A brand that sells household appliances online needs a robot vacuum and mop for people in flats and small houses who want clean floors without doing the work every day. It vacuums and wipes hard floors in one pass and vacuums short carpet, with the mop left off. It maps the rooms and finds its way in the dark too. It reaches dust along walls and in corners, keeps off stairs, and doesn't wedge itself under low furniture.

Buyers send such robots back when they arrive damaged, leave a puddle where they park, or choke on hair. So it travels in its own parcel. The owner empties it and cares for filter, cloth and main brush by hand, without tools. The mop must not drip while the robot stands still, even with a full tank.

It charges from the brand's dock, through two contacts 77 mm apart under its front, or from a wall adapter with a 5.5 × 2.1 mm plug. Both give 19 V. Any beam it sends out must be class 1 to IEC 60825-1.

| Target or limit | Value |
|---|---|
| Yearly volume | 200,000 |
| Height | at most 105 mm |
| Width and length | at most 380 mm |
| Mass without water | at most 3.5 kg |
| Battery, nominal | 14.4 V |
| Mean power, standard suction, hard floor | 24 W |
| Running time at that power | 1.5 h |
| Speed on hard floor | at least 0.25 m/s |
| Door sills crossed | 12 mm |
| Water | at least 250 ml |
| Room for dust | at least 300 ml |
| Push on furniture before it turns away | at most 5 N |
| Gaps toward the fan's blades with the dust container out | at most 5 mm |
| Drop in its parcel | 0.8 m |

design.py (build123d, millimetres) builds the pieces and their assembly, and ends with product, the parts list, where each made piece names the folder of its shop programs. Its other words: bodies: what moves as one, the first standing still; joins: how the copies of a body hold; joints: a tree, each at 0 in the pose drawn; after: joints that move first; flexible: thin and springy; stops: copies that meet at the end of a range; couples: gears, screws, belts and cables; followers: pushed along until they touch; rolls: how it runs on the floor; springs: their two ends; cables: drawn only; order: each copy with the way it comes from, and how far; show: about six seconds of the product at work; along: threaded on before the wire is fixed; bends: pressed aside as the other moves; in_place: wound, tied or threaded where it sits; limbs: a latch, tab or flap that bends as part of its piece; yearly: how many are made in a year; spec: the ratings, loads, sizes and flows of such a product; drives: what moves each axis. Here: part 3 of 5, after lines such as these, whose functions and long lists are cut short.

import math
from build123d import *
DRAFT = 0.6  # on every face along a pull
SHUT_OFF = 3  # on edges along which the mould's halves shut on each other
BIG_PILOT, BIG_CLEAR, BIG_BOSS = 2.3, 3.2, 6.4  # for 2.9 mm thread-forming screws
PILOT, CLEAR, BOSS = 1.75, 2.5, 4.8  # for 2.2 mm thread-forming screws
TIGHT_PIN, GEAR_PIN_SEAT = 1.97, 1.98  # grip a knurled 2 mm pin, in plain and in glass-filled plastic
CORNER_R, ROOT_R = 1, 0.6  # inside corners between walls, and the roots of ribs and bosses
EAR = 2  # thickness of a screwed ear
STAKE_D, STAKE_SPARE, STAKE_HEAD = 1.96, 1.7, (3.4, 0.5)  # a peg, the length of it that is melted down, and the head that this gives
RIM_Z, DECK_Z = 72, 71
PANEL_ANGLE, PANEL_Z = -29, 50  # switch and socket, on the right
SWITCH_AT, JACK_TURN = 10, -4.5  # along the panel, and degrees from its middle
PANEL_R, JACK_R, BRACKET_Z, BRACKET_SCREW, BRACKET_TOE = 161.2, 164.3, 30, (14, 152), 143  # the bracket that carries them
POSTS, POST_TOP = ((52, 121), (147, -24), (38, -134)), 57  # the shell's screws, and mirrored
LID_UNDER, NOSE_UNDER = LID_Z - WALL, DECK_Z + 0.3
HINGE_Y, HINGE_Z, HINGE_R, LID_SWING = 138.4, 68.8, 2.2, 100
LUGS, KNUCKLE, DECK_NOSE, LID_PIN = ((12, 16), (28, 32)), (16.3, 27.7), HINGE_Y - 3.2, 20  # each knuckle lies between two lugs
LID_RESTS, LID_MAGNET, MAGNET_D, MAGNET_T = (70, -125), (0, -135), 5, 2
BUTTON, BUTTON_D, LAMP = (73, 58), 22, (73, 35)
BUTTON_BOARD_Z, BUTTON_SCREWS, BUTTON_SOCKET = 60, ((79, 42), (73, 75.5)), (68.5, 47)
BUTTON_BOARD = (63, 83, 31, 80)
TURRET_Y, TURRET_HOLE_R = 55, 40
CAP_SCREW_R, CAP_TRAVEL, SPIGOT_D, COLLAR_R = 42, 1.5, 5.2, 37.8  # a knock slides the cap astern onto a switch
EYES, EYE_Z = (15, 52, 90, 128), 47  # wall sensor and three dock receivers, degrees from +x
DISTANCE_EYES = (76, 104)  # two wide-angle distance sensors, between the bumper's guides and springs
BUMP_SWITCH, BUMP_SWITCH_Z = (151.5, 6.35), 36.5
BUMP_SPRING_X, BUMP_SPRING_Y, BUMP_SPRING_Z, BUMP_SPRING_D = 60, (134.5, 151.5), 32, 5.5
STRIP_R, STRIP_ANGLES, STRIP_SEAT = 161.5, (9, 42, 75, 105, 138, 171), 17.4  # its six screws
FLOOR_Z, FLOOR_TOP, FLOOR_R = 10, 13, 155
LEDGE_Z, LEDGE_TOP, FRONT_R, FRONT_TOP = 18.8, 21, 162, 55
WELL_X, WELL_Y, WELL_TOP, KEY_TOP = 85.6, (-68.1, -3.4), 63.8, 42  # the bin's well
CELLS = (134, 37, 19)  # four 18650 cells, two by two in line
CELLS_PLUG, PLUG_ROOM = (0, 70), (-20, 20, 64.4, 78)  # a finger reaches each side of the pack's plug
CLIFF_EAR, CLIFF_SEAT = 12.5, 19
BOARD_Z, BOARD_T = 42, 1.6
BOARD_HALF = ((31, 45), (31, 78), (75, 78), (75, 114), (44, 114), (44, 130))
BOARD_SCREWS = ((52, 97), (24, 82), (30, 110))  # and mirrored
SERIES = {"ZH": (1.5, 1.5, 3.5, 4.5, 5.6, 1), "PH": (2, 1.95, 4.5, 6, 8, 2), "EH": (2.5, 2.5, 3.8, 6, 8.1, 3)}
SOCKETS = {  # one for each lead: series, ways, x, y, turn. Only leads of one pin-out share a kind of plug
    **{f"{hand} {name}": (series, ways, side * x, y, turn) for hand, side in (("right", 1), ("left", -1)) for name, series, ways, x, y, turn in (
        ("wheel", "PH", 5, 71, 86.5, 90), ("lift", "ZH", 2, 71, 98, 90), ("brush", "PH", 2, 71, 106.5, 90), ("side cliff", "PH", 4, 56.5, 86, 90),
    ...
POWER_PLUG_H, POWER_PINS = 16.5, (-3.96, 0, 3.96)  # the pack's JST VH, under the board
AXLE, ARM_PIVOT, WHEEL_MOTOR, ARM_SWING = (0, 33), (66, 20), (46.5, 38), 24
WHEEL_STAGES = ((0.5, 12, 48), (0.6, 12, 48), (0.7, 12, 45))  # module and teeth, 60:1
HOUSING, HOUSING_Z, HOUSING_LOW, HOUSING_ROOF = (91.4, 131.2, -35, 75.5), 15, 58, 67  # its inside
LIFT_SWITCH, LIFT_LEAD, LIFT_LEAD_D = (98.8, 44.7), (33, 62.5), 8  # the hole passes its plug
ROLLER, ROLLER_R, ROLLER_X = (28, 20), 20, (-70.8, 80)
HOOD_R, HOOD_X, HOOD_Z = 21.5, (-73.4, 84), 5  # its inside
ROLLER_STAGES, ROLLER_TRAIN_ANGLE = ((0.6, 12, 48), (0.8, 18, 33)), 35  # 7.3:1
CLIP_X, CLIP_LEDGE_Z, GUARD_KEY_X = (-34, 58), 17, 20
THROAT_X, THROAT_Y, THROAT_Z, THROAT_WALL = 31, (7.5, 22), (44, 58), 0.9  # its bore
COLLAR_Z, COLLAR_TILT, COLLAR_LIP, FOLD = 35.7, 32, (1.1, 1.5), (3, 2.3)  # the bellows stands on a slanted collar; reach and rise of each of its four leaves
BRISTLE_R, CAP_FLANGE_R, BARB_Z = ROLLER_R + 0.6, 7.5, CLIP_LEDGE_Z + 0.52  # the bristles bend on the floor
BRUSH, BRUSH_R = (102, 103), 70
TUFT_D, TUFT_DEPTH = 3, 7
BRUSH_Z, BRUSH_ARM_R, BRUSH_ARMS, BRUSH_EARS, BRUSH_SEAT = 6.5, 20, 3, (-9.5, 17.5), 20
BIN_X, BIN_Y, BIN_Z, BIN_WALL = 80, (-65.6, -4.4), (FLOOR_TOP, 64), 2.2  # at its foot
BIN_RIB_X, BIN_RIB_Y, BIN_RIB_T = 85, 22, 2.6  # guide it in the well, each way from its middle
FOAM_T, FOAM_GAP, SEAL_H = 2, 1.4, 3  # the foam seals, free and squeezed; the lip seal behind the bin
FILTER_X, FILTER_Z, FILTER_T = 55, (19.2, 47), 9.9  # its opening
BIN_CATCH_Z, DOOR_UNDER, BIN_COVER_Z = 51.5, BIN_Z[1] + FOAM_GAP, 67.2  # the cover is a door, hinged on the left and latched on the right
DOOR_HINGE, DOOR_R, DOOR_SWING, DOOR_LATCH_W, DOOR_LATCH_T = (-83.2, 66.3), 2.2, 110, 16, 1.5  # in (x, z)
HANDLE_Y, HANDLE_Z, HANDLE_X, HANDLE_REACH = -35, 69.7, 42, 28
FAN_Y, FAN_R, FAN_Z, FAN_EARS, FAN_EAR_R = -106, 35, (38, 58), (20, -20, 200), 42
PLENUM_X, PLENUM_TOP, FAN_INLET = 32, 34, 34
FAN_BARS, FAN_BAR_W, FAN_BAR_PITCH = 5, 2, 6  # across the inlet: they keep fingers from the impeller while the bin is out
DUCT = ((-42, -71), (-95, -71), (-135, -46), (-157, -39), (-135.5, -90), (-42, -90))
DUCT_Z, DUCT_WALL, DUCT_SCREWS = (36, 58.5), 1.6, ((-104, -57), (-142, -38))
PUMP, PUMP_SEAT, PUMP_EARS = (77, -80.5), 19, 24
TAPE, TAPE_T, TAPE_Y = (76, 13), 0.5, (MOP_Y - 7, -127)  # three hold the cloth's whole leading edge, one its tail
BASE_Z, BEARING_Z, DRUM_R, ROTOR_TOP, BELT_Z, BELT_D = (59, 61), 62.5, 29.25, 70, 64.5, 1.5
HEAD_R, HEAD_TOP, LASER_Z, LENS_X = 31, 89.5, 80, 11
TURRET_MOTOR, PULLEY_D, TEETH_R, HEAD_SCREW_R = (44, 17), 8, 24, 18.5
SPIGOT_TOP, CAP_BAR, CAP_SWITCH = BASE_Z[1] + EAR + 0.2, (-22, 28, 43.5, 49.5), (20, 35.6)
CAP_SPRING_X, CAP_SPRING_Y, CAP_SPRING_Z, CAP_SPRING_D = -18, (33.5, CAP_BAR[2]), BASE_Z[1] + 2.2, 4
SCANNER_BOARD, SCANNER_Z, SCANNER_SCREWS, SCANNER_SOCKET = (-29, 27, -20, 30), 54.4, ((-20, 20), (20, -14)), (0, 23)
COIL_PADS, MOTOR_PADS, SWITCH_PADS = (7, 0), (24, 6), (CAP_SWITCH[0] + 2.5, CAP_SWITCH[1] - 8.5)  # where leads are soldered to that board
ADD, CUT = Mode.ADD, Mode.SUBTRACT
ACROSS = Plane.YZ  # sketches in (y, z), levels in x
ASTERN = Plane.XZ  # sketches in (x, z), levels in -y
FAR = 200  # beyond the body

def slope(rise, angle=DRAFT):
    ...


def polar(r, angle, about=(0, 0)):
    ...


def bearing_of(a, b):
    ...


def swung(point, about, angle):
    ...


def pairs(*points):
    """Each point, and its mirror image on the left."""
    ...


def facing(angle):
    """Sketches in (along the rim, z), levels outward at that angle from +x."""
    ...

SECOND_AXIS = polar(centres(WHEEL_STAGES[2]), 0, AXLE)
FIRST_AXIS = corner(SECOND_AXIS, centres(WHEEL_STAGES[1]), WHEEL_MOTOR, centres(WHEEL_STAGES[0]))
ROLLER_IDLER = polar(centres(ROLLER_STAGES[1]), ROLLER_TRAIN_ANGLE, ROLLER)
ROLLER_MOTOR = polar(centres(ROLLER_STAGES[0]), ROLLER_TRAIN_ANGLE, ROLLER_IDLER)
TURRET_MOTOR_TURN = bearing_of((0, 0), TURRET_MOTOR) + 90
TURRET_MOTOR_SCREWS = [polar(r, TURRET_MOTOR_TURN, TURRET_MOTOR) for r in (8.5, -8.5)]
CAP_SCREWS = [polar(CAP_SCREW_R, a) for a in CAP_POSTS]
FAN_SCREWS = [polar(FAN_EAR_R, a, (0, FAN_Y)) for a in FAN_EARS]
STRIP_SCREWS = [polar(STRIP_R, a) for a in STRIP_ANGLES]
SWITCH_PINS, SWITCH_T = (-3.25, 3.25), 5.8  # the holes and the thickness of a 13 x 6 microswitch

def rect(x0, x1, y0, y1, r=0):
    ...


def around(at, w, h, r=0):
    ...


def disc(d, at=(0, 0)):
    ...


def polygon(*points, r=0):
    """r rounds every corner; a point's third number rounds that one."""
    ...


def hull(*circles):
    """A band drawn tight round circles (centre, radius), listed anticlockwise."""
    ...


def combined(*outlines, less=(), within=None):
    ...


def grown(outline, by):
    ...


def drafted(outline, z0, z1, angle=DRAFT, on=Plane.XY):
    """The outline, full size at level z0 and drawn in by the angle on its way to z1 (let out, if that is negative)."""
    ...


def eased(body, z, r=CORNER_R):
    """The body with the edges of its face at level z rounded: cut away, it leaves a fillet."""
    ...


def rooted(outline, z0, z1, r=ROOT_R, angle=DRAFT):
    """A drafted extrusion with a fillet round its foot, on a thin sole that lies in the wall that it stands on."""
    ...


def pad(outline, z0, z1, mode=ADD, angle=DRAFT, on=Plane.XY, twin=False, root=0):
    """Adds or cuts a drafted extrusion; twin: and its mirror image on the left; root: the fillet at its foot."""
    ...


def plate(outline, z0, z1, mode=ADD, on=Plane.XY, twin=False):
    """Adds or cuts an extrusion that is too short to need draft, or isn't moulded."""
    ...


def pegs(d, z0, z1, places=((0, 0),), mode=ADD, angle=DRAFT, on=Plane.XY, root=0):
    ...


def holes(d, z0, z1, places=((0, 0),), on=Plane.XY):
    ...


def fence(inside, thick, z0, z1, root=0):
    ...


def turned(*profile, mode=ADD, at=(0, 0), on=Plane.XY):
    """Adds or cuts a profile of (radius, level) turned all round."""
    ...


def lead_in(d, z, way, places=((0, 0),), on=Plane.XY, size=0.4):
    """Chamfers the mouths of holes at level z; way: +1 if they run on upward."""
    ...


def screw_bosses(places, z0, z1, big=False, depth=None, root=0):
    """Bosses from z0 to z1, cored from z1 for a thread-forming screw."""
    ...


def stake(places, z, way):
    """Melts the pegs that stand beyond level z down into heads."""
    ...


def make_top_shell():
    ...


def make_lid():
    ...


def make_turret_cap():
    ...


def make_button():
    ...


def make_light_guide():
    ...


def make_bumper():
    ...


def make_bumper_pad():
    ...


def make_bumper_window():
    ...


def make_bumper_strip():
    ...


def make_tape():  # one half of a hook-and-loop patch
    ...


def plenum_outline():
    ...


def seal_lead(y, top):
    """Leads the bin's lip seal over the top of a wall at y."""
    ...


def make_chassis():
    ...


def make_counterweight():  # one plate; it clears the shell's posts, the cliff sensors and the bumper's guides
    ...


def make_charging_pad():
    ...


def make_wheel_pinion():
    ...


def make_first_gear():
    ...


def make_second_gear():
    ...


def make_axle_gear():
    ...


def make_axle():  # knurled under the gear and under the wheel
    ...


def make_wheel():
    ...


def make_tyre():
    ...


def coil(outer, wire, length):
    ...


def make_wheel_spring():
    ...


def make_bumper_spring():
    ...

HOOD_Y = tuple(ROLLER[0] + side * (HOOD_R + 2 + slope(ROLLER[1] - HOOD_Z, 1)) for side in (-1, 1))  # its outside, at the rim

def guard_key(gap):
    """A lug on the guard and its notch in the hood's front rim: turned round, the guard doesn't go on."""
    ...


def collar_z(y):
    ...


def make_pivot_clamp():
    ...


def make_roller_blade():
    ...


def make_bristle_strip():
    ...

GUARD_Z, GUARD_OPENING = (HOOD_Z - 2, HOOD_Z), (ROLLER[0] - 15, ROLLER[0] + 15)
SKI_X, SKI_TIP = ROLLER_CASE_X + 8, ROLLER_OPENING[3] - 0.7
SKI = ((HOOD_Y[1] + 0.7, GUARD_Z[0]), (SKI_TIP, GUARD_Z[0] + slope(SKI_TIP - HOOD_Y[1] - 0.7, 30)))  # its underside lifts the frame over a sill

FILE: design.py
def make_roller_guard():
    low, high = GUARD_Z
    with BuildPart() as guard:
        plate(rect(HOOD_X[0] - 2, HOOD_X[1] + 2, HOOD_Y[0] - 2.7, HOOD_Y[1] + 2.7, 2), low, high)
        chamfer(guard.faces().sort_by(Axis.Z)[0].edges(), 1)
        plate(polygon(*SKI, (SKI_TIP, SKI[1][1] + 1.6), (HOOD_Y[1] + 2.7, high + 0.8), (HOOD_Y[1] + 2.6, high), (SKI[0][0], high)), SKI_X, HOOD_X[1], on=ACROSS)
        plate(polygon(*SKI, (SKI_TIP, low)), -FAR, FAR, CUT, ACROSS)
        plate(rect(ROLLER_X[0] - 0.6, ROLLER_X[1] + 0.4, *GUARD_OPENING, 1), low, high, CUT)
        # lugs inside the hood's ends, the key, and four long clips whose 45 degree barbs let go to a firm pull
        for x in (HOOD_X[0] + 0.9, HOOD_X[1] - 0.9):
            for y in (ROLLER[0] - 18, ROLLER[0] + 18):
                plate(around((x, y), 1.5, 4), high, high + 2.5)
        plate(guard_key(0), high, high + 2.7)
        for edge, way in zip(HOOD_Y, (-1, 1)):
            back, face, tip = edge + way * 2.6, edge + way * 1.2, edge + way * 0.4
            clip = polygon((back, high), (back - way * 0.2, CLIP_LEDGE_Z + 2.6), (face + way * 0.4, CLIP_LEDGE_Z + 2.6), (tip, BARB_Z + 0.3), (tip, BARB_Z),
                           (face - way * 0.13, BARB_Z - 0.67), (face, high))
            for x in CLIP_X:
                add(drafted(clip, x - 5, x + 5, 0, ACROSS) & drafted(rect(x - 4, x + 4, -FAR, FAR), high, CLIP_LEDGE_Z + 3))
    return guard.part


def make_guard_lip():  # 1 mm off the floor, behind the roller
    with BuildPart() as lip:
        plate(rect(ROLLER_X[0], ROLLER_X[1], 0, 5, 0.5), 0, 2)
    return lip.part


def bellows(inset):
    """Two folds on a cuff: the outside, or what lies so far inside it."""
    neck, (reach, rise), cuff = COLLAR_LIP[0] + THROAT_WALL, FOLD, COLLAR_LIP[1]
    steps = [(neck, -2), (neck, cuff), *[(neck + reach * (k % 2), cuff + rise * k) for k in range(1, 5)], (neck, cuff + 4 * rise + 4)]
    rims = [(THROAT_Y[1] + out, h) for out, h in steps] + [(THROAT_Y[0] - out, h) for out, h in reversed(steps)]
    side = polygon(*[(y, collar_z(y) + h) for y, h in rims])
    end = polygon(*[(THROAT_X + out, collar_z(0) + h) for out, h in steps], *[(-THROAT_X - out, collar_z(0) + h) for out, h in reversed(steps)])
    if inset:
        side, end = grown(side, -inset), grown(end, -inset)
    return drafted(side, -FAR, FAR, 0, ACROSS) & Solid.extrude(end.moved(ASTERN.location), (0, 40, slope(40, COLLAR_TILT)))


def cowl(wall):
    """From the bellows back to the bin: the outside, or the passage inside a wall."""
    (low, high), neck = THROAT_Z, COLLAR_LIP[0] + THROAT_WALL
    rear, front, rise = THROAT_Y[0] - neck, THROAT_Y[1] + neck, COLLAR_LIP[1] + 4 * FOLD[1]
    if wall:
        section = polygon((WELL_Y[1] - 3, low + 1.5), (rear + THROAT_WALL, low + 1.5), (rear + THROAT_WALL, collar_z(rear) + rise - 1),
                          (front - THROAT_WALL, collar_z(front) + rise - 2), (front - THROAT_WALL, high - 2), (WELL_Y[1] - 3, high - 2))
    else:
        section = polygon((THROAT_FLANGE, low), (rear, low), (rear, collar_z(rear) + rise), (front, collar_z(front) + rise), (front, high - 0.8), (front - 0.8, high), (THROAT_FLANGE, high))
    half = THROAT_X + neck - wall
    return drafted(section, -half, half, 0, ACROSS)


THROAT_FLANGE = WELL_Y[1] + 2.1  # where it is bonded to the well
THROAT_HALF = THROAT_X + COLLAR_LIP[0] + THROAT_WALL - 1.5
THROAT_BORE, THROAT_MOUTH = (-THROAT_HALF, THROAT_HALF, THROAT_Z[0] + 1.5, THROAT_Z[1] - 2), 0.6 - BIN_Y[1] - slope(THROAT_Z[1] - BIN_Z[0])  # the bin bends its lip

def make_throat():  # 40 Shore A
    (low, high), bore = THROAT_Z, rect(*THROAT_BORE)
    y0, y1, rise = THROAT_Y[0] - 6, THROAT_Y[1] + 6, COLLAR_LIP[1] + 4 * FOLD[1]
    between = drafted(polygon((y0, collar_z(y0)), (y1, collar_z(y1)), (y1, collar_z(y1) + rise), (y0, collar_z(y0) + rise)), -FAR, FAR, 0, ACROSS)
    with BuildPart() as throat:
        add([bellows(0) & between, cowl(0)])
        plate(rect(-THROAT_X - 7, THROAT_X + 7, low - 5, high), -THROAT_FLANGE, -THROAT_FLANGE - 1.5, on=ASTERN)
        add([bellows(THROAT_WALL) & between, cowl(1.5)], mode=CUT)
        add(drafted(grown(bore, 1.15), -THROAT_FLANGE, THROAT_MOUTH, -40, ASTERN).cut(drafted(bore, -THROAT_FLANGE, THROAT_MOUTH, -40, ASTERN)))
    return throat.part


# Side brushes

def brush_hub_moulding():
    top = FLOOR_Z - 0.8
    with BuildPart() as hub:
        turned((0, top), (10.5, top), (12, BRUSH_Z), (9.5, 2 * BRUSH_Z - top), (0, 2 * BRUSH_Z - top))
        for k in range(BRUSH_ARMS):
            way = facing(360 * k / BRUSH_ARMS)
            plate(disc(5, (0, BRUSH_Z)), 6, BRUSH_ARM_R, on=way)
        plate(around((0, 0), 5.05, 5.05, 0.4), BRUSH_Z, top, CUT)
        holes(CLEAR, 0, top)
        holes(5, 0, BRUSH_Z - 1.5)
    return hub.part


def make_brush_hub():
    r, bottom = TUFT_D / 2, BRUSH_ARM_R - TUFT_DEPTH
    with BuildPart() as hub:
        add(brush_hub_moulding())
        for k in range(BRUSH_ARMS):
            turned((0, bottom - slope(r, 31)), (r, bottom), (r, BRUSH_ARM_R), (0, BRUSH_ARM_R), mode=CUT, at=(0, BRUSH_Z), on=facing(360 * k / BRUSH_ARMS))
    return hub.part


def make_tuft():
    with BuildPart() as tuft:
        for r, w, h, z in ((BRUSH_ARM_R, 2.9, 2.9, BRUSH_Z), (BRUSH_ARM_R + 14, 6, 2.6, BRUSH_Z - 2.2), (BRUSH_ARM_R + 26, 8.5, 1.8, 1.6), (BRUSH_R, 12, 1.2, 0.7)):
            with BuildSketch(ACROSS.offset(r)):
                with Locations((0, z)):
                    Ellipse(w / 2 + 0.01, h / 2)
        loft(ruled=True)
        plate(disc(TUFT_D - 0.06, (0, BRUSH_Z)), BRUSH_ARM_R - TUFT_DEPTH, BRUSH_ARM_R + 0.5, on=ACROSS)
    return tuft.part


# The bin and the air way

def bin_outline(grow=0):
    return rect(-BIN_X - grow, BIN_X + grow, BIN_Y[0] - grow, BIN_Y[1] + grow, 3 + grow)


BIN_FLARE = slope(BIN_Z[1] - BIN_Z[0])
BIN_INLET = (-THROAT_X, THROAT_X, THROAT_Z[0] + 1.5, THROAT_Z[1] - 2.5)
FILTER_FACE = BIN_Y[0] + BIN_WALL + FOAM_GAP + FILTER_T  # its front, at its foot
DOOR_EARS = [HANDLE_Y + side * BIN_RIB_Y for side in (1, -1)]
KNUCKLE_Y, DOOR_PIN_FLOOR = (2.5, BIN_RIB_Y - BIN_RIB_T / 2 - 0.2), BIN_RIB_Y - 7  # each way from the middle
HEEL = swung((-BIN_X - BIN_FLARE - 0.4, BIN_Z[1] - 0.5), DOOR_HINGE, -DOOR_SWING)  # the centre of a nose that meets the bin when the door is open
LATCH_FACE = BIN_X + BIN_FLARE + 0.1
LATCH_INSIDE = ((LATCH_FACE, DOOR_UNDER), (LATCH_FACE + 0.17, BIN_CATCH_Z - 2), (LATCH_FACE + 3.2, BIN_CATCH_Z - 5.5))  # ends in a lip for the thumb


def bin_windows():
    """The inlet, and the filter's opening."""
    return [drafted(rect(*BIN_INLET, 2), 0, 9, 0, ASTERN), drafted(rect(-FILTER_X, FILTER_X, *FILTER_Z, 2), -BIN_Y[0] - 4, -BIN_Y[0] + 4, 0, ASTERN)]


def make_bin():
    foot, top = BIN_Z
    x, z = DOOR_HINGE
    with BuildPart() as box:
        pad(bin_outline(), foot, top, angle=-DRAFT)
        chamfer(box.faces().sort_by(Axis.Z)[0].edges(), 1.2)
        # four guide ribs, and a fifth on the left that keys it; the left pair rise into the door's hinge
        for side, y in (*[(side, y) for side in (1, -1) for y in DOOR_EARS], (-1, HANDLE_Y)):
            pad(rect(side * (BIN_X - 2), side * (BIN_RIB_X + BIN_FLARE), y - BIN_RIB_T / 2, y + BIN_RIB_T / 2), top, foot)
        fillet(box.edges().filter_by(lambda edge: edge.length > 40 and abs(edge.tangent_at().Z) > 0.9 and abs(abs(edge.center().X) - BIN_X) < 1), ROOT_R)
        plate(polygon((BIN_RIB_X - 1.2, foot), (BIN_RIB_X + 0.3, foot), (BIN_RIB_X + 0.3, foot + 1.5)), 0, FAR, CUT, ASTERN, twin=True)  # clear of the well's fillet
        ear = combined(disc(2 * DOOR_R, DOOR_HINGE), polygon((x - DOOR_R, z), (x - DOOR_R - 0.1, top), (x + DOOR_R + 0.1, top), (x + DOOR_R, z)))
        for y in DOOR_EARS:
            plate(ear, -y - BIN_RIB_T / 2, -y + BIN_RIB_T / 2, on=ASTERN)
        holes(2.2, -BIN_Y[1], -BIN_Y[0], [DOOR_HINGE], ASTERN)
        add(eased(drafted(rect(-BIN_X + BIN_WALL, BIN_X - BIN_WALL, BIN_Y[0] + BIN_WALL, BIN_Y[1] - BIN_WALL, 1.5), foot + BIN_WALL, top, -DRAFT), foot + BIN_WALL), mode=CUT)
        add(bin_windows(), mode=CUT)
        # channels press the filter's foot on its seal
        back = BIN_Y[0] + BIN_WALL
        channel = polygon((FILTER_X + 5.2, back - 1), (FILTER_X + 7.2, back - 1), (FILTER_X + 7.2, FILTER_FACE + 2), (FILTER_X + 1, FILTER_FACE + 2),
                          (FILTER_X + 1, FILTER_FACE), (FILTER_X + 5.2, FILTER_FACE))
        pad(channel, foot + BIN_WALL, FILTER_Z[1] + 4, twin=True)
        fillet(box.edges().filter_by(lambda edge: edge.length > 30 and abs(abs(edge.center().X) - FILTER_X - 7) < 0.3 and edge.center().Y < back), CORNER_R)
        # the latch's catch, with a 20 degree lead-in
        tip, z = LATCH_FACE + 0.95, BIN_CATCH_Z
        plate(polygon((BIN_X, z), (tip, z), (tip, z + 0.3), (BIN_X, z + 4.6)), -HANDLE_Y - 4, -HANDLE_Y + 4, on=ASTERN)
    return box.part


TAB_WINDOW = (HANDLE_Y - 4.4, HANDLE_Y + 4.4, BIN_CATCH_Z - 0.02, BIN_CATCH_Z + 3.4)


def latch_width():
    return drafted(around((BIN_X, HANDLE_Y), 20, DOOR_LATCH_W), BIN_COVER_Z, KEY_TOP, SHUT_OFF)


def make_bin_cover():
    x, z = DOOR_HINGE
    with BuildPart() as cover:
        plate(bin_outline(BIN_FLARE), DOOR_UNDER, BIN_COVER_Z)
        fence(rect(-BIN_X + 4.4, BIN_X - 4.4, BIN_Y[0] + 4.4, BIN_Y[1] - 4.4, 1), 1.5, DOOR_UNDER, DOOR_UNDER - 9, root=0.75)  # keeps it flat on its gasket
        # two wide knuckles, which taper out into the plate
        knuckle = combined(hull((DOOR_HINGE, DOOR_R), (HEEL, 0.4)), polygon((x, DOOR_UNDER), (x + 25, DOOR_UNDER), (x + 25, BIN_COVER_Z), (x, z + DOOR_R)))
        for side in (1, -1):
            plate(knuckle, *[side * y - HANDLE_Y for y in KNUCKLE_Y], on=ASTERN)
            holes(TIGHT_PIN, side * DOOR_PIN_FLOOR - HANDLE_Y, side * BIN_RIB_Y - HANDLE_Y, [DOOR_HINGE], ASTERN)
        # the latch
        root, knee, lip = LATCH_INSIDE
        latch = polygon((*root, 0.5), knee, lip, (lip[0] + 1.1, lip[1] + 1), (knee[0] + DOOR_LATCH_T, knee[1] + 0.6), (LATCH_FACE + DOOR_LATCH_T, BIN_COVER_Z),
                        (BIN_X - 1, BIN_COVER_Z), (BIN_X - 1, DOOR_UNDER))
        add(drafted(latch, 0, FAR, 0, ASTERN) & latch_width())
        plate(rect(*TAB_WINDOW), LATCH_FACE, BIN_RIB_X, CUT, ACROSS)
        # two wedges hold the filter down and press its top on its seal, and two ears carry the handle
        top = FILTER_Z[1] + 4.2
        face = FILTER_FACE - slope(top - BIN_Z[0] - BIN_WALL)
        wedge = polygon((BIN_Y[0] + 3.6, DOOR_UNDER), (BIN_Y[0] + 4, top), (face, top), (face + 0.05, top - 1.7), (face + 1.4, top - 5), (face + 3, top - 5), (face + 5, DOOR_UNDER))
        body = drafted(wedge, 0, BIN_X, 0, ACROSS) & drafted(rect(29.1, 30.9, -FAR, 0), DOOR_UNDER, FILTER_Z[0])
        add([body, body.mirror(Plane.YZ)])
        ear = combined(disc(5, (HANDLE_Y, HANDLE_Z)), polygon((HANDLE_Y - 2.5, HANDLE_Z), (HANDLE_Y - 2.7, BIN_COVER_Z - 1), (HANDLE_Y + 2.7, BIN_COVER_Z - 1), (HANDLE_Y + 2.5, HANDLE_Z)))
        plate(ear, HANDLE_X + 0.2, HANDLE_X + 3.2, on=ACROSS, twin=True)
        holes(TIGHT_PIN, -HANDLE_X - 4, HANDLE_X + 4, [(HANDLE_Y, HANDLE_Z)], ACROSS)
    return cover.part


def make_door_gasket():
    with BuildPart() as gasket:
        plate(combined(bin_outline(BIN_FLARE - 0.1), less=[bin_outline(-2.6)]), 0, FOAM_T)
    return gasket.part


def make_bin_handle():
    r = HANDLE_Z - BIN_COVER_Z - 0.4
    with BuildPart() as handle:
        bail = combined(rect(-HANDLE_X, HANDLE_X, HANDLE_Y - HANDLE_REACH, HANDLE_Y + 20, 8), less=[rect(-HANDLE_X + 5, HANDLE_X - 5, HANDLE_Y - HANDLE_REACH + 10, FAR, 4)],
                        within=rect(-FAR, FAR, -FAR, HANDLE_Y))
        plate(bail, HANDLE_Z - 2, HANDLE_Z + 2)
        plate(disc(2 * r, (HANDLE_Y, HANDLE_Z)), HANDLE_X - 5, HANDLE_X, on=ACROSS, twin=True)
        pegs(3, HANDLE_Z - 2, BIN_COVER_Z, pairs((HANDLE_X - 20, HANDLE_Y - HANDLE_REACH + 4)))
        holes(2.2, -HANDLE_X, HANDLE_X, [(HANDLE_Y, HANDLE_Z)], ACROSS)
    return handle.part


def make_inlet_flap():  # glued along its top edge only; the draught lifts the rest
    x0, x1, z0, z1 = BIN_INLET
    with BuildPart() as flap:
        plate(rect(x0 - 2, x1 + 2, z0 - 2, z1 + 5, 1), 0, 0.5)
    return flap.part


def make_filter_gasket():  # 40 Shore A; its lip slides lightly down the well, and the suction presses it on
    opening = rect(-FILTER_X, FILTER_X, *FILTER_Z, 2)
    with BuildPart() as gasket:
        pad(grown(opening, 2.2), 0, SEAL_H, angle=-42)
        pad(grown(opening, 2.2), 1.3, SEAL_H, CUT, -42)
        plate(opening, 0, 1.3, CUT)
    return gasket.part


def filter_frame():
    low, high = FILTER_Z[0] - 4, FILTER_Z[1] + 4
    return combined(rect(-FILTER_X - 5, FILTER_X + 5, low, high, 1), less=[rect(-FILTER_X - 2, FILTER_X + 2, low + 3, high - 3)])


def make_filter_seal():
    with BuildPart() as seal:
        plate(combined(filter_frame(), within=rect(-FAR, FAR, BIN_Z[0] + BIN_WALL + CORNER_R - 0.2, FAR)), 0, FOAM_T)  # it stands on the floor's fillet
    return seal.part


def make_filter():
    low, high = FILTER_Z[0] - 4, FILTER_Z[1] + 4
    with BuildPart() as cartridge:
        plate(filter_frame(), 0, FILTER_T)
        folds = [(-FILTER_X - 2.5 + 2.5 * k, 1 + 7 * (k % 2)) for k in range(47)]
        plate(polygon(*folds, *[(x, z + 1) for x, z in reversed(folds)]), -low - 2, -high + 2, on=ASTERN)
    return cartridge.part


def make_fan_mount():
    top, crest, inner = PLENUM_TOP + 2, FILTER_Z[1] + 9.5, WELL_Y[0] - slope(PLENUM_TOP - FLOOR_TOP)
    with BuildSketch() as grille:
        Circle(FAN_INLET / 2)
        with GridLocations(FAN_BAR_PITCH, 0, FAN_BARS, 1):
            Rectangle(FAN_BAR_W, FAN_INLET + 2, mode=CUT)
        fillet(grille.vertices().filter_by(lambda corner: abs(corner.Y) > FAN_BAR_W), CORNER_R)
    with BuildPart() as mount:
        deck = combined(grown(plenum_outline(), 2), *[hull(((0, FAN_Y), 12), (at, 4)) for at in FAN_SCREWS], within=rect(-FAR, FAR, -FAR, WELL_Y[0] - 2.3))
        pad(combined(deck, rect(-PLENUM_X + 1, PLENUM_X - 1, WELL_Y[0] - 4, inner)), PLENUM_TOP, top)
        pad(rect(-PLENUM_X + 1, PLENUM_X - 1, inner - 2, inner), PLENUM_TOP, crest)  # shuts the top of the well's notch
        plate(seal_lead(inner - slope(crest - PLENUM_TOP), crest), -PLENUM_X, PLENUM_X, CUT, ACROSS)
        pegs(7, top, FAN_Z[0], FAN_SCREWS)
        pegs(BIG_CLEAR, PLENUM_TOP, FAN_Z[0], FAN_SCREWS, CUT, -DRAFT)
        for slot in grille.faces():
            pad(slot.moved(Location((0, FAN_Y))), PLENUM_TOP, top, CUT, -DRAFT)
    return mount.part


def make_fan_gasket():
    with BuildPart() as gasket:
        plate(combined(disc(FAN_INLET + 14), less=[disc(FAN_INLET)]), 0, 3)
    return gasket.part


def make_duct():
    floor, top = DUCT_Z[0] + DUCT_WALL, DUCT_Z[1]
    outline = polygon(*DUCT)
    with BuildPart() as duct:
        plate(combined(outline, *[hull((at, 4), ((at[0] - 3, at[1] - 12), 5)) for at in DUCT_SCREWS]), DUCT_Z[0], floor)
        for run in (DUCT[:4], DUCT[4:]):
            inner = [polar(DUCT_WALL + 0.3, -90 if run[0] == DUCT[0] else 90, at) for at in run]
            wall = polygon(*run, *reversed(inner))
            add([drafted(wall, floor, top), rooted(wall, floor, floor + 2, DUCT_WALL / 2) & drafted(grown(outline, -0.3), DUCT_Z[0], top, 0)])
        holes(BIG_CLEAR, DUCT_Z[0], floor, DUCT_SCREWS)
    return duct.part


def make_duct_cover():
    top = DUCT_Z[1]
    with BuildPart() as cover:
        plate(polygon(*DUCT), top, top + DUCT_WALL)
        for y in (DUCT[0][1] - 2.4, DUCT[-1][1] + 2.4):  # these locate it for welding
            plate(around((-72, y), 40, 1.2), top, top - 1.5)
    return cover.part


MOUTH_TURN, MOUTH_W = bearing_of(DUCT[3], DUCT[4]), math.dist(DUCT[3], DUCT[4])


def make_exhaust_foam():
    with BuildPart() as foam:
        plate(around((0, 0), MOUTH_W - 8, DUCT_Z[1] - DUCT_Z[0] - DUCT_WALL + 1, 1), 0, 6)
    return foam.part


# The rangefinder, about its own axis

GATE_AT = polar(TEETH_R, 180)
CAP_STAKES = [(CAP_SWITCH[0] + x, CAP_SWITCH[1]) for x in SWITCH_PINS]
HOOD_SCREWS = [polar(HEAD_SCREW_R, a) for a in (90, 270)]


def rangefinder_base_moulding():
    low, high = BASE_Z
    x, (y0, y1) = CAP_SPRING_X, CAP_SPRING_Y
    with BuildPart() as base:
        pad(combined(disc(2 * HEAD_R + 4.6), hull(((0, 0), 20), (TURRET_MOTOR, 13.5)), *[hull(((0, 0), 12), (at, 5.5)) for at in CAP_SCREWS],
                     rect(CAP_BAR[0] - 1, CAP_BAR[1] + 1, 10, CAP_BAR[3] - 1, 3)), low, high, angle=2)
        turned((HEAD_R + 0.4, high), (HEAD_R + 1.5, high), (HEAD_R + 1.45, BELT_Z - 1.3), (HEAD_R + 0.45, BELT_Z - 1.3))  # keeps dust from the encoder
        pegs(19.6, high, BEARING_Z)
        pegs(17.05, BEARING_Z, BEARING_Z + 3, angle=0)  # a 6803 bearing is pressed on here
        pegs(17.05, BEARING_Z + 3, BEARING_Z + 5, angle=6)
        pegs(13, BEARING_Z + 5, high, mode=CUT)
        holes(6, low, high)
        holes(6.1, low, high, [TURRET_MOTOR])
        holes(2.2, low, high, TURRET_MOTOR_SCREWS)
        plate(around(GATE_AT, 6.2, 5.6), low, high, CUT)
        # for the cap: spigots, the spring's seat and cradle, the switch's pegs and a hole for its lead
        pegs(SPIGOT_D, high, SPIGOT_TOP, CAP_SCREWS, angle=0)
        pegs(BIG_CLEAR, SPIGOT_TOP, low, CAP_SCREWS, CUT, -DRAFT)
        pad(rect(x - 3.6, x + 3.6, y0 - 1.8, y0), high, CAP_SPRING_Z + 2.5)
        for side in (1, -1):
            pad(around((x + side * (CAP_SPRING_D / 2 + 0.9), y0 + 3), 1.4, 7), high, CAP_SPRING_Z + 2.5)
        pegs(STAKE_D, high, high + SWITCH_T + STAKE_SPARE, CAP_STAKES)
        holes(3.6, low, high, [SWITCH_PADS])
        pegs(BOSS, low, SCANNER_Z + BOARD_T, SCANNER_SCREWS)
        holes(PILOT, SCANNER_Z + BOARD_T, high, SCANNER_SCREWS)
    return base.part


def make_rangefinder_base():
    with BuildPart() as base:
        add(rangefinder_base_moulding())
        stake(CAP_STAKES, BASE_Z[1] + SWITCH_T, 1)
    return base.part


def make_cap_spring():
    return coil(CAP_SPRING_D, 0.35, CAP_SPRING_Y[1] - CAP_SPRING_Y[0])


def make_turret_rotor():
    foot, under = BELT_Z - BELT_D / 2 - 1.1, ROTOR_TOP - 2
    with BuildPart() as rotor:
        turned((0, ROTOR_TOP), (DRUM_R - 0.4, ROTOR_TOP), (DRUM_R - 0.045, ROTOR_TOP - 2), (DRUM_R, foot + 1, ROOT_R), (HEAD_R - 0.03, foot + 1), (HEAD_R, foot), (DRUM_R - 1.8, foot), (DRUM_R - 1.9, under, CORNER_R),
               (15.1, under, CORNER_R), (15, BEARING_Z), (13.2, BEARING_Z), (12.97, BEARING_Z + 2), (12.97, BEARING_Z + 5), (11.8, BEARING_Z + 5), (11.7, under), (0, under))
        # fifteen encoder teeth; a narrow one, on the right, marks the zero
        add([rooted(around((TEETH_R, 0), 1.2, 5 if k else 2.5), under, under - 3, 0.3).rotate(Axis.Z, 24 * k) for k in range(15)])
        pegs(BOSS, under, BEARING_Z + 1, pairs((HEAD_SCREW_R, 0)), root=ROOT_R)
        pegs(PILOT + 0.06, ROTOR_TOP, BEARING_Z + 1, pairs((HEAD_SCREW_R, 0)), CUT)
        holes(CLEAR, under, ROTOR_TOP, HOOD_SCREWS)
        holes(13.2, under, ROTOR_TOP)
    return rotor.part


def lens_ports():
    return [drafted(disc(9, (x, LASER_Z)), -HEAD_R - 10, -20, 0, ASTERN) for x in (LENS_X, -LENS_X)]


def make_turret_hood():
    foot = BELT_Z + BELT_D / 2 + 0.1
    with BuildPart() as hood:
        turned((DRUM_R + 0.15, foot), (HEAD_R, foot), (HEAD_R - 0.3, HEAD_TOP - 1), (HEAD_R - 1.3, HEAD_TOP), (0, HEAD_TOP), (0, HEAD_TOP - 1.7),
               (DRUM_R - 0.7, HEAD_TOP - 1.7, CORNER_R), (DRUM_R - 0.3, ROTOR_TOP + 0.1), (DRUM_R + 0.1, ROTOR_TOP - 2))
        screw_bosses(HOOD_SCREWS, HEAD_TOP - 1.7, ROTOR_TOP, depth=8, root=ROOT_R)  # these also turn the ports to the lenses
        add(lens_ports(), mode=CUT)
    return hood.part


PULLEY_Z, PULLEY_RIM, PULLEY_GROOVE = (BASE_Z[1] + 0.5, BELT_Z + 2), 11, 1.8


def make_turret_pulley():
    low, high = PULLEY_Z
    with BuildPart() as pulley:
        pegs(PULLEY_RIM, low, high, angle=0)
        turned((PULLEY_D / 2, BELT_Z - PULLEY_GROOVE / 2), (PULLEY_RIM / 2, BELT_Z - PULLEY_GROOVE / 2 - 0.1), (PULLEY_RIM / 2, BELT_Z + PULLEY_GROOVE / 2 + 0.1),
               (PULLEY_D / 2, BELT_Z + PULLEY_GROOVE / 2), mode=CUT)
        holes(1.96, low, high)  # pressed on the 2 mm shaft
        lead_in(1.96, low, 1, size=0.3)
    return pulley.part


def make_turret_belt():
    def band(grow):
        return hull(((0, 0), DRUM_R + BELT_D / 2 + grow), (TURRET_MOTOR, (PULLEY_D + BELT_D) / 2 + grow))

    with BuildPart() as belt:
        plate(combined(band(BELT_D / 2), less=[band(-BELT_D / 2)]), -BELT_D / 2, BELT_D / 2)
        fillet(belt.faces().filter_by(Plane.XY).edges(), BELT_D / 2 - 0.05)
    return belt.part


# Circuit boards, bare

def make_main_board():
    with BuildPart() as board:
        plate(polygon(*BOARD_HALF, *[(-x, y) for x, y in reversed(BOARD_HALF)], r=1.5), 0, BOARD_T)
        holes(2.7, 0, BOARD_T, pairs(*BOARD_SCREWS))
        holes(1.7, 0, BOARD_T, [(CELLS_PLUG[0] + x, CELLS_PLUG[1]) for x in POWER_PINS])
    return board.part


def make_rangefinder_board():
    with BuildPart() as board:
        plate(rect(*SCANNER_BOARD, 1.5), 0, BOARD_T)
        holes(2.7, 0, BOARD_T, SCANNER_SCREWS)
    return board.part


def make_button_board():
    with BuildPart() as board:
        plate(rect(*BUTTON_BOARD, 1.5), 0, BOARD_T)
        holes(2.7, 0, BOARD_T, BUTTON_SCREWS)
    return board.part


# Bought parts unless said

def tapping_screw(d, length):
    head = round(1.9 * d, 1)
    with BuildPart() as screw:
        turned((0, -length), (0.1 * d, -length), (d / 2, 0.8 * d - length), (d / 2, 0), (head / 2, 0), (head / 2, 0.48 * d), (head / 3, 0.83 * d), (0, 0.83 * d))
        plate(combined(around((0, 0), d, 0.2 * d), around((0, 0), 0.2 * d, d)), 0.4 * d, d, CUT)
    return screw.part


def pan_screw(d, length, head):  # ISO 7045
    with BuildPart() as screw:
        turned((0, -length), (0.38 * d, -length), (d / 2, 0.12 * d - length), (d / 2, 0), (head / 2, 0), (head / 2, 0.36 * d), (0.29 * head, 0.8 * d), (0, 0.8 * d))
        plate(combined(around((0, 0), d, 0.2 * d), around((0, 0), 0.2 * d, d)), 0.35 * d, d, CUT)
    return screw.part


def dowel(d, length):
    with BuildPart() as pin:
        pegs(d, 0, length, angle=0)
        chamfer(pin.edges().filter_by(GeomType.CIRCLE), d / 10)
    return pin.part


def sleeve(bore, outside, length):
    with BuildPart() as ring:
        pegs(outside, 0, length, angle=0)
        holes(bore, 0, length)
    return ring.part


SINTERED_BUSH_FLANGED_BORE = 6  # shaft diameter
SINTERED_BUSH_FLANGED_OD = 10  # outside diameter
SINTERED_BUSH_FLANGED_L = 10  # length in all, flange included
SINTERED_BUSH_FLANGED_FLANGE = 14  # flange diameter
SINTERED_BUSH_FLANGED_T = 2  # flange thickness
SINTERED_BUSH_FLANGED_CH = 0.3  # chamfers


def make_sintered_bush_flanged_bush():
    with BuildPart() as bush:
        with Locations((0, 0, SINTERED_BUSH_FLANGED_T - SINTERED_BUSH_FLANGED_L)):
            Cylinder(SINTERED_BUSH_FLANGED_OD / 2, SINTERED_BUSH_FLANGED_L, align=(Align.CENTER, Align.CENTER, Align.MIN))
        Cylinder(SINTERED_BUSH_FLANGED_FLANGE / 2, SINTERED_BUSH_FLANGED_T, align=(Align.CENTER, Align.CENTER, Align.MIN))
        Cylinder(SINTERED_BUSH_FLANGED_BORE / 2, 3 * SINTERED_BUSH_FLANGED_L, mode=Mode.SUBTRACT)
        rims = bush.edges().filter_by(GeomType.CIRCLE).group_by(Axis.Z)
        chamfer(rims[0] + rims[-1], SINTERED_BUSH_FLANGED_CH)
    return bush.part


def bearing_rings(bore, outside, width):
    race = bore + 0.32 * (outside - bore)
    with BuildPart() as outer:
        add(sleeve(race + 0.1, outside, width))
        holes(outside - 0.32 * (outside - bore), 0, 0.3)
        holes(outside - 0.32 * (outside - bore), width - 0.3, width)
    return sleeve(bore, race, width), outer.part


def make_magnet():
    with BuildPart() as magnet:
        pegs(MAGNET_D, 0, MAGNET_T, angle=0)
    return magnet.part


def make_reed_switch():
    with BuildPart() as reed:
        plate(around((0, 0), 14.2, 3.2, 0.5), 0, 3)
    return reed.part


def make_e_clip():  # DIN 6799, 3.2
    with BuildPart() as clip:
        plate(combined(disc(7), less=[disc(3.2), polygon((0, -1.35), (1.4, -1.35), (4, -2.2), (4, 2.2), (1.4, 1.35), (0, 1.35))]), 0, 0.6)
    return clip.part


def can_motor(d, length, boss, boss_h, shaft, shaft_l, screw_at, thread, tail=0):
    """A brushed motor, face on z = 0, and its shaft; tail: the length of an encoder behind it."""
    with BuildPart() as motor:
        pegs(d, 0, 2.5 - length, angle=0)
        fillet(motor.faces().sort_by(Axis.Z)[-1].edges(), 0.8)
        pegs(d - 1, 2.5 - length, -length, angle=0)
        pegs(boss, 0, boss_h, angle=0)
        holes(shaft + 0.04, -length + 3, boss_h)
        holes(thread, 0, -5, pairs((screw_at, 0)))
        if tail:
            pegs(19, -length, -length - 1.6, angle=0)
            pegs(13, -length - 1.6, -length - tail, angle=0)
        else:
            pegs(boss, -length, -length - 1.2, angle=0)
            plate(around((0.33 * d, 0), 0.4, 2.6), -length, -length - 2.5, twin=True)
    with BuildPart() as spindle:
        pegs(shaft, -length + 3.5, shaft_l, angle=0)
        chamfer(spindle.edges().group_by(Axis.Z)[-1], 0.2)
    return motor.part, spindle.part


def make_brush_gearmotor():  # its output on z, its ears on BRUSH_SEAT
    top, motor = BRUSH_SEAT + 6, (-12, 0)
    with BuildPart() as unit:
        plate(hull(((0, 0), 8), (motor, 13)), FLOOR_TOP + 0.4, top)
        plate(hull(((BRUSH_EARS[0], -BRUSH_EARS[1]), 3.6), (BRUSH_EARS, 3.6)), BRUSH_SEAT, BRUSH_SEAT + EAR)
        pegs(9.6, FLOOR_Z, FLOOR_TOP + 0.4, angle=0)
        pegs(24.4, top, top + 16, [motor], angle=0)
        pegs(21, top + 16, top + 17.6, [motor], angle=0)
        holes(BIG_CLEAR, BRUSH_SEAT, top, [(BRUSH_EARS[0], s * BRUSH_EARS[1]) for s in (1, -1)])
        holes(7.1, FLOOR_Z, BRUSH_SEAT)
    return unit.part


def make_brush_shaft():
    with BuildPart() as shaft:
        pegs(7, FLOOR_Z - 0.7, BRUSH_SEAT - 0.1, angle=0)
        plate(around((0, 0), 5, 5, 0.5), BRUSH_Z, FLOOR_Z - 0.7)
        holes(PILOT, BRUSH_Z, BRUSH_Z + 7)
    return shaft.part


def make_fan():  # about its own axis; the scroll blows toward -x
    low, high = FAN_Z
    outlet = (DUCT[-1][1] + 2.2 - FAN_Y, DUCT[0][1] - 2.2 - FAN_Y)
    with BuildPart() as fan:
        pegs(2 * FAN_R - 1, low, high, angle=0)
        fillet(fan.edges().group_by(Axis.Z)[-1], 4)
        plate(rect(DUCT[0][0] - 3, 0, *outlet), low, high)
        for at in FAN_EARS:
            plate(hull(((0, 0), 10), (polar(FAN_EAR_R, at), 4)), low, low + EAR)
        pegs(42, high, high + 2.5, angle=0)
        pegs(22, high + 2.5, high + 6, angle=0)
        holes(2 * FAN_R - 5, low + 1.5, high - 3)
        plate(rect(DUCT[0][0] - 3, 0, outlet[0] + 1.2, outlet[1] - 1.2), low + 1.5, high - 3, CUT)
        holes(FAN_INLET - 2, low, low + 1.5)
        holes(4.05, high - 3, high + 4.5)
        holes(BIG_CLEAR, low, low + EAR, [polar(FAN_EAR_R, at) for at in FAN_EARS])
    return fan.part


def make_impeller():
    low, high = FAN_Z
    with BuildPart() as impeller:
        pegs(54, high - 5, high - 3.5, angle=0)
        pegs(4, high - 5, high + 4.4, angle=0)
        pegs(16, high - 5, high - 10, angle=30)
        blade = polygon((12, 0), (20, -5), (24, -12), (24.6, -11), (21, -4.4), (12.6, 0.8))
        add([drafted(blade.rotate(Axis.Z, 40 * k), low + 3, high - 5, 0) for k in range(9)])
    return impeller.part


def make_pump():
    with BuildPart() as pump:
        plate(disc(15.5, (0, 22.5)), -20, 2, on=ACROSS)
        plate(rect(-8.5, 8.5, 14, 31, 3), 2, 20, on=ACROSS)
        plate(hull(((-PUMP_EARS, 0), 3), ((PUMP_EARS, 0), 3)), PUMP_SEAT, PUMP_SEAT + EAR)
        pegs(4, 31, 36, [(7, 0), (15, 0)], angle=0)
        holes(2, 28, 36, [(7, 0), (15, 0)])
        holes(CLEAR, PUMP_SEAT, PUMP_SEAT + EAR, pairs((PUMP_EARS, 0)))
    return pump.part


def make_outlet_valve():
    with BuildPart() as valve:
        turned((2.7, 0.8), (5, 0.8), (5, 0), (3.7, 0), (3.7, -2.25), (4.2, -2.25), (4.2, -3), (3.2, -6), (2.08, -6), (2.08, -3))
    return valve.part


def make_battery():
    length, width, height = CELLS
    with BuildPart() as pack:
        plate(rect(-width / 2, width / 2, 0, height, height / 2 - 1), -length / 2, length / 2, on=ACROSS)
    return pack.part


def make_cliff_sensor():
    with BuildPart() as sensor:
        plate(around((0, 0), 12, 6, 1), FLOOR_Z + 0.4, FLOOR_TOP + 0.2)
        plate(around((0, 0), 16, 8, 1), FLOOR_TOP + 0.2, CLIFF_SEAT + EAR)
        plate(hull(((4, 0), 3), ((CLIFF_EAR, 0), 3)), CLIFF_SEAT, CLIFF_SEAT + EAR)
        holes(CLEAR, CLIFF_SEAT, CLIFF_SEAT + EAR, [(CLIFF_EAR, 0)])
        holes(4, FLOOR_Z, FLOOR_Z + 2, pairs((3, 0)))
    return sensor.part


def make_infrared_sensor():  # looks along +y
    with BuildPart() as sensor:
        pad(rect(-5.96, 5.96, 159, FRONT_R + 0.4), EYE_Z, EYE_Z + 8, angle=-DRAFT)
        plate(rect(-8, 8, 156, 159.6), EYE_Z - 2, EYE_Z + 8)
        pegs(4, -FRONT_R - 0.3, -FRONT_R - 1.1, pairs((2.8, EYE_Z + 4)), angle=20, on=ASTERN)
    return sensor.part


SWITCH_HINGE, SWITCH_LIFT = (-5.4, 5.3), 12.5


def make_microswitch():  # 13 x 6, centred on its thickness
    with BuildPart() as case:
        plate(rect(-6.4, 6.4, -1.5, 5, 0.4), -SWITCH_T / 2, SWITCH_T / 2)
        holes(2, -SWITCH_T, SWITCH_T, [(x, 0) for x in SWITCH_PINS])
        plate(rect(-2.75, -0.25, 2.2, 5), -0.85, 0.85, CUT)
        holes(1.3, -1.7, 1.7, [SWITCH_HINGE])
        for x in (-5.08, 0, 5.08):
            plate(rect(x - 0.25, x + 0.25, -5, -1.5), -0.6, 0.6)
    return case.part


def make_switch_lever():
    with BuildPart() as lever:
        plate(combined(disc(1.2), rect(0, 10.8, -0.15, 0.15)).moved(Location(SWITCH_HINGE, SWITCH_LIFT)), -1.6, 1.6)
        plate(rect(-2.3, -0.7, 4, 6.1), -0.7, 0.7)
    return lever.part


def make_rocker_switch():
    with BuildPart() as housing:
        plate(around((0, 0), 21, 15, 1), 0, 2)
        plate(around((0, 0), 18.9, 12.7), -12.5, 0)
        plate(polygon((9.4, -2.05), (10.1, -2.3), (9.4, -8)), -2.8, 2.8, on=ASTERN, twin=True)
        plate(around((0, 0), 16.9, 11.3), -4.6, 2, CUT)
        holes(1.3, -6.1, 6.1, [(0, 1)], ASTERN)
        for x in (0, 7):
            plate(around((x, 0), 0.8, 4.8), -20, -12.5)
    return housing.part


def make_rocker():
    r, rise = 8.3, slope(8.3, 10)
    with BuildPart() as rocker:
        plate(combined(polygon((0, 1.3), (r, 1.3 + rise), (r, -2), (-r, -2), (-r, 1.3 + rise)), within=disc(2 * r)).moved(Location((0, 1), -10)), -5.5, 5.5, on=ASTERN)
        pegs(1.2, -6.05, 6.05, [(0, 1)], angle=0, on=ASTERN)
    return rocker.part


def make_jack():
    with BuildPart() as jack:
        turned((0, -13), (3.25, -13), (3.25, -8), (4, -8), (4, 0), (5, 0), (5, 2), (2.85, 2), (2.85, -7.5), (1, -7.5), (1, 0.5), (0, 0.5))
    return jack.part


def make_jack_nut():  # ISO 4035, M8 x 1
    with BuildPart() as nut:
        with BuildSketch():
            RegularPolygon(6.5, 6, major_radius=False)
            Circle(4, mode=CUT)
        extrude(amount=4)
    return nut.part


def make_speaker():
    with BuildPart() as speaker:
        turned((12, 0), (14, 0), (14, 1.2), (11, 3.2), (6.75, 3.2), (6.75, 5), (0, 5), (0, 1.4), (4, 2), (12, 0.6))
    return speaker.part


def make_tact_switch():
    with BuildPart() as body:
        plate(around((0, 0), 6, 6), 0, 3.5)
        for y in (-2.25, 2.25):
            plate(around((0, y), 9, 0.7), 0, 0.3)
        holes(3.6, 1.5, 3.5)
    return body.part


def make_tact_plunger():
    with BuildPart() as plunger:
        pegs(3.5, 1.75, 5, angle=0)
    return plunger.part


def connector(series, ways):
    """A JST header and its keyed plug."""
    pitch, end, wide, high, mated, _ = SERIES[series]
    w, key = pitch * (ways - 1) + 2 * end, wide / 2 - 0.25
    with BuildPart() as header:
        plate(around((0, 0), w, wide), 0, high)
        plate(around((0, 0), w - 1, wide - 1), 1.5, high, CUT)
        plate(around((0, key), w - 1.8 * pitch, 1), 2.5, high, CUT)
    with BuildPart() as plug:
        plate(around((0, 0), w - 1.05, wide - 1.05), 1.5, high)
        plate(around((0, key - 0.1), w - 1.8 * pitch - 0.2, 0.7), 3, high)
        plate(around((0, 0), w - 0.1, wide), high, mated)
    return header.part, plug.part

def power_connector():
    """A three way JST VH header, and its plug with the latch."""
    with BuildPart() as header:
        plate(around((0, 0), 11.8, 8), 0, 3.2)
        plate(around((0, -3.4), 8, 1.2), 3.2, 9.4)
        for x in POWER_PINS:
            plate(around((x, 0), 1.14, 1.14), 3.2, 10.9)
    with BuildPart() as plug:
        plate(around((0, 0), 11.8, 5.4), 3.2, POWER_PLUG_H)
        plate(rect(-3, 3, -5.3, -4.1), 6, POWER_PLUG_H - 1)
        plate(rect(-3, 3, -4.1, -2.7), 10, 11.5)
        for x in POWER_PINS:
            plate(around((x, 0), 1.16, 1.16), 3.2, 11.5, CUT)
    return header.part, plug.part


def make_laser_module():
    low = ROTOR_TOP
    with BuildPart() as module:
        plate(rect(-15.5, 15.5, -14, 12, 2), low, LASER_Z + 6)
        plate(hull(((-HEAD_SCREW_R, 0), 3), ((HEAD_SCREW_R, 0), 3)), low, low + EAR)
        pegs(8, -12, -23.5, pairs((LENS_X, LASER_Z)), angle=0, on=ASTERN)
        holes(5, -22, -23.5, pairs((LENS_X, LASER_Z)), ASTERN)
        holes(CLEAR, low, low + EAR, pairs((HEAD_SCREW_R, 0)))
    return module.part


def make_light_gate():
    with BuildPart() as gate:
        plate(around((0, 0), 5.6, 5), SCANNER_Z + BOARD_T, ROTOR_TOP - 2.5)
        plate(around((0, 0), 2.4, 6), ROTOR_TOP - 5.8, ROTOR_TOP, CUT)
    return gate.part


# Placing

SIDES = (1, -1)  # right, then left
FLIP = Location((0, 0, 0), (180, 0, 0))
TURRET = Location((0, TURRET_Y, 0))
BOARD_TOP, BUTTON_BOARD_TOP = BOARD_Z + BOARD_T, BUTTON_BOARD_Z + BOARD_T
PANEL = facing(PANEL_ANGLE).location
TAPES = [*[(k * (TAPE[0] + 0.5), TAPE_Y[0]) for k in (-1, 0, 1)], (0, TAPE_Y[1])]


def down(at, z, turn=0):
    """Upright at that level: a screw here is driven down."""
    return Location((*at, z), (0, 0, turn))


def up(at, z, turn=0):
    return down(at, z, turn) * FLIP


def outward(side, at, level=0, turn=0):
    """On an axis through (y, z), own z pointing out of that side."""
    return ACROSS.location * Location((*at, 0), (0, 0, turn)) * (FLIP if side < 0 else Location()) * Location((0, 0, level))


def inward(side, at, level, turn=0):
    return outward(side, at, level, turn) * FLIP


def ahead(at):
    """Own z pointing forward."""
    return Location(at, (-90, 0, 0))


def meshed(axes, stages):
    """How far each gear of a train is turned so that its teeth fall into the gaps of the one before."""
    turns = [0]
    for a, b, (_, small, large) in zip(axes, axes[1:], stages):
        way = bearing_of(a, b)
        turns.append(way + 180 + 180 / large + (way - turns[-1]) * small / large)
    return turns


def on_bin_wall(y, way):
    """In (x, z) on the bin's flared wall at y, own z pointing astern; way: +1 for the front wall."""
    return Location((0, y, BIN_Z[0]), (-way * DRAFT, 0, 0)) * Location((0, 0, -BIN_Z[0])) * ASTERN.location


WHEEL_TURNS = meshed((WHEEL_MOTOR, FIRST_AXIS, SECOND_AXIS, AXLE), WHEEL_STAGES)
ROLLER_TURNS = meshed((ROLLER_MOTOR, ROLLER_IDLER, ROLLER), ROLLER_STAGES)
ROLLER_PLACE = Location((0, *ROLLER), (ROLLER_TURNS[2], 0, 0))
SWITCH_PLACES = [down((s * x, y), z) * Location((0, 0, 0), (0, 0 if s > 0 else 180, 0))
                 for (x, y), z in ((BUMP_SWITCH, BUMP_SWITCH_Z + SWITCH_T / 2), (LIFT_SWITCH, HOUSING_ROOF - SWITCH_T / 2)) for s in SIDES] + [TURRET * down(CAP_SWITCH, BASE_Z[1] + SWITCH_T / 2)]
BRUSH_PLACES = [down((s * BRUSH[0], BRUSH[1]), 0, 90 - 90 * s) for s in SIDES]
ROCKER_PLACE = PANEL * Location((SWITCH_AT, PANEL_Z, PANEL_R))
JACK_PLACE = facing(PANEL_ANGLE + JACK_TURN).location * Location((0, PANEL_Z, JACK_R))
SCANNER_PLACE = TURRET * ahead((SCANNER_SOCKET[0], SCANNER_SOCKET[1] - 1, SCANNER_Z - 2.25))
FILTER_PLACE = Location((0, 0, 0.1)) * on_bin_wall(FILTER_FACE + slope(BIN_WALL), -1)
PLUG_KINDS = sorted({socket[:2] for socket in SOCKETS.values()})
SOCKET_PLACES = {kind: [down((x, y), BOARD_TOP, turn) for series, ways, x, y, turn in SOCKETS.values() if (series, ways) == kind] for kind in PLUG_KINDS}
SOCKET_PLACES["PH", 4].append(up(BUTTON_SOCKET, BUTTON_BOARD_Z, 90))
MOUTH = Location(((DUCT[3][0] + DUCT[4][0]) / 2, (DUCT[3][1] + DUCT[4][1]) / 2, (sum(DUCT_Z) + DUCT_WALL) / 2)) * facing(MOUTH_TURN + 90).location


if __name__ == "__main__":
    long_screw, big_screw, small_screw = tapping_screw(2.9, 13), tapping_screw(2.9, 9.5), tapping_screw(2.2, 6.5)
    m3, m2_5, m2 = pan_screw(3, 5, 5.6), pan_screw(2.5, 5, 5), pan_screw(2, 4, 4)
    wheel_motor, wheel_shaft = can_motor(24.4, 31, 6.4, 1.5, 2, 6.5, 8.5, 3, tail=5)
    roller_motor, roller_shaft = can_motor(27.7, 37.8, 10, 2, 2.3, 11.5, 8, 2.5)
    turret_motor, turret_shaft = can_motor(24.4, 12.3, 6, 1.2, 2, 8, 8.5, 2)
    turret_inner, turret_outer = bearing_rings(17, 26, 5)
    drive_inner, drive_outer = bearing_rings(12, 21, 5)
    end_inner, end_outer = bearing_rings(5, 16, 5)
    sockets, power = {kind: connector(*kind) for kind in PLUG_KINDS}, power_connector()
    wheel_pinion, first_gear, second_gear, axle_gear = make_wheel_pinion(), make_first_gear(), make_second_gear(), make_axle_gear()
    axle, wheel, tyre, wheel_spring, bush = make_axle(), make_wheel(), make_tyre(), make_wheel_spring(), make_sintered_bush_flanged_bush()
    gear_pin, arm_pin, handle_pin, lid_pin = dowel(2, 18), dowel(4, 45), dowel(2, 8), dowel(2, LID_PIN)
    microswitch, lever, cliff, infrared = make_microswitch(), make_switch_lever(), make_cliff_sensor(), make_infrared_sensor()
    gearmotor, brush_shaft, hub, tuft = make_brush_gearmotor(), make_brush_shaft(), make_brush_hub(), make_tuft()
    contact, bumper_spring, clamp, blade, bristles, tape = make_charging_pad(), make_bumper_spring(), make_pivot_clamp(), make_roller_blade(), make_bristle_strip(), make_tape()
    magnet, weight, here, across = make_magnet(), make_counterweight(), Location(), ACROSS.location
    assembly = Compound(children=[
        here * make_chassis(),  # Chassis-1
        here * make_top_shell(),  # Top shell-1
        *[up(at, POST_TOP - EAR) * long_screw for at in pairs(*POSTS)],  # Shell screw
        here * make_lid(),  # Lid-1
        *[outward(s, (HINGE_Y, HINGE_Z), LUGS[0][0]) * lid_pin for s in SIDES],  # Lid pin
        *[down(LID_MAGNET, z) * magnet for z in (DECK_Z - MAGNET_T, NOSE_UNDER)],  # Lid magnet
        down(BUTTON, 0) * make_button(),  # Button-1
        down(LAMP, 0) * make_light_guide(),  # Light guide-1
        down((0, 0), BUTTON_BOARD_Z) * make_button_board(),  # Button board-1
        *[up(at, BUTTON_BOARD_Z) * small_screw for at in BUTTON_SCREWS],  # Button board screw
        down(BUTTON, BUTTON_BOARD_TOP) * make_tact_switch(),  # Tactile switch-1
        down(BUTTON, BUTTON_BOARD_TOP) * make_tact_plunger(),  # Tactile plunger-1
        # the rangefinder
        TURRET * make_turret_cap(),  # Turret cap-1
        TURRET * make_rangefinder_base(),  # Rangefinder base-1
        *[TURRET * up(at, BASE_Z[0]) * big_screw for at in CAP_SCREWS],  # Turret screw
        TURRET * down((0, 0), BEARING_Z) * turret_inner,  # Turret bearing inner-1
        TURRET * down((0, 0), BEARING_Z) * turret_outer,  # Turret bearing outer-1
        TURRET * make_turret_rotor(),  # Turret rotor-1
        TURRET * make_turret_hood(),  # Turret hood-1
        TURRET * make_laser_module(),  # Laser module-1
        *[TURRET * down(at, ROTOR_TOP + EAR) * small_screw for at in pairs((HEAD_SCREW_R, 0))],  # Laser screw
        TURRET * down((0, 0), BASE_Z[1]) * sleeve(5, 12.8, 6.5),  # Fixed coil-1
        TURRET * down((0, 0), ROTOR_TOP - 2) * sleeve(5, 12.8, 2),  # Turning coil-1
        TURRET * down(GATE_AT, 0) * make_light_gate(),  # Light gate-1
        TURRET * down((0, 0), SCANNER_Z) * make_rangefinder_board(),  # Rangefinder board-1
        *[TURRET * up(at, SCANNER_Z) * small_screw for at in SCANNER_SCREWS],  # Rangefinder board screw
        SCANNER_PLACE * sockets["PH", 6][0],  # Side header-1
        SCANNER_PLACE * sockets["PH", 6][1],  # Side plug-1
        *[TURRET * up(at, ROTOR_TOP - 2) * small_screw for at in HOOD_SCREWS],  # Hood screw
        TURRET * ahead((CAP_SPRING_X, CAP_SPRING_Y[0], CAP_SPRING_Z)) * make_cap_spring(),  # Cap spring-1
        TURRET * down(TURRET_MOTOR, BASE_Z[0], TURRET_MOTOR_TURN) * turret_motor,  # Turret motor-1
        TURRET * down(TURRET_MOTOR, BASE_Z[0]) * turret_shaft,  # Turret motor shaft-1
        *[TURRET * down(at, BASE_Z[1]) * m2 for at in TURRET_MOTOR_SCREWS],  # Turret motor screw
        TURRET * down(TURRET_MOTOR, 0) * make_turret_pulley(),  # Turret pulley-1
        TURRET * down((0, 0), BELT_Z) * make_turret_belt(),  # Turret belt-1
        # the bumper
        here * make_bumper(),  # Bumper-1
        here * make_bumper_pad(),  # Bumper pad-1
        here * make_bumper_window(),  # Bumper window-1
        here * make_bumper_strip(),  # Bumper strip-1
        *[up(at, STRIP_SEAT) * small_screw for at in STRIP_SCREWS],  # Strip screw
        *[ahead((s * BUMP_SPRING_X, BUMP_SPRING_Y[0], BUMP_SPRING_Z)) * bumper_spring for s in SIDES],  # Bumper spring
        *[place * microswitch for place in SWITCH_PLACES],  # Microswitch
        *[place * lever for place in SWITCH_PLACES],  # Switch lever
        *[down((0, 0), 0, a - 90) * infrared for a in EYES],  # Infrared sensor
        *[down((0, 0), 0, a - 90) * infrared for a in DISTANCE_EYES],  # Distance sensor
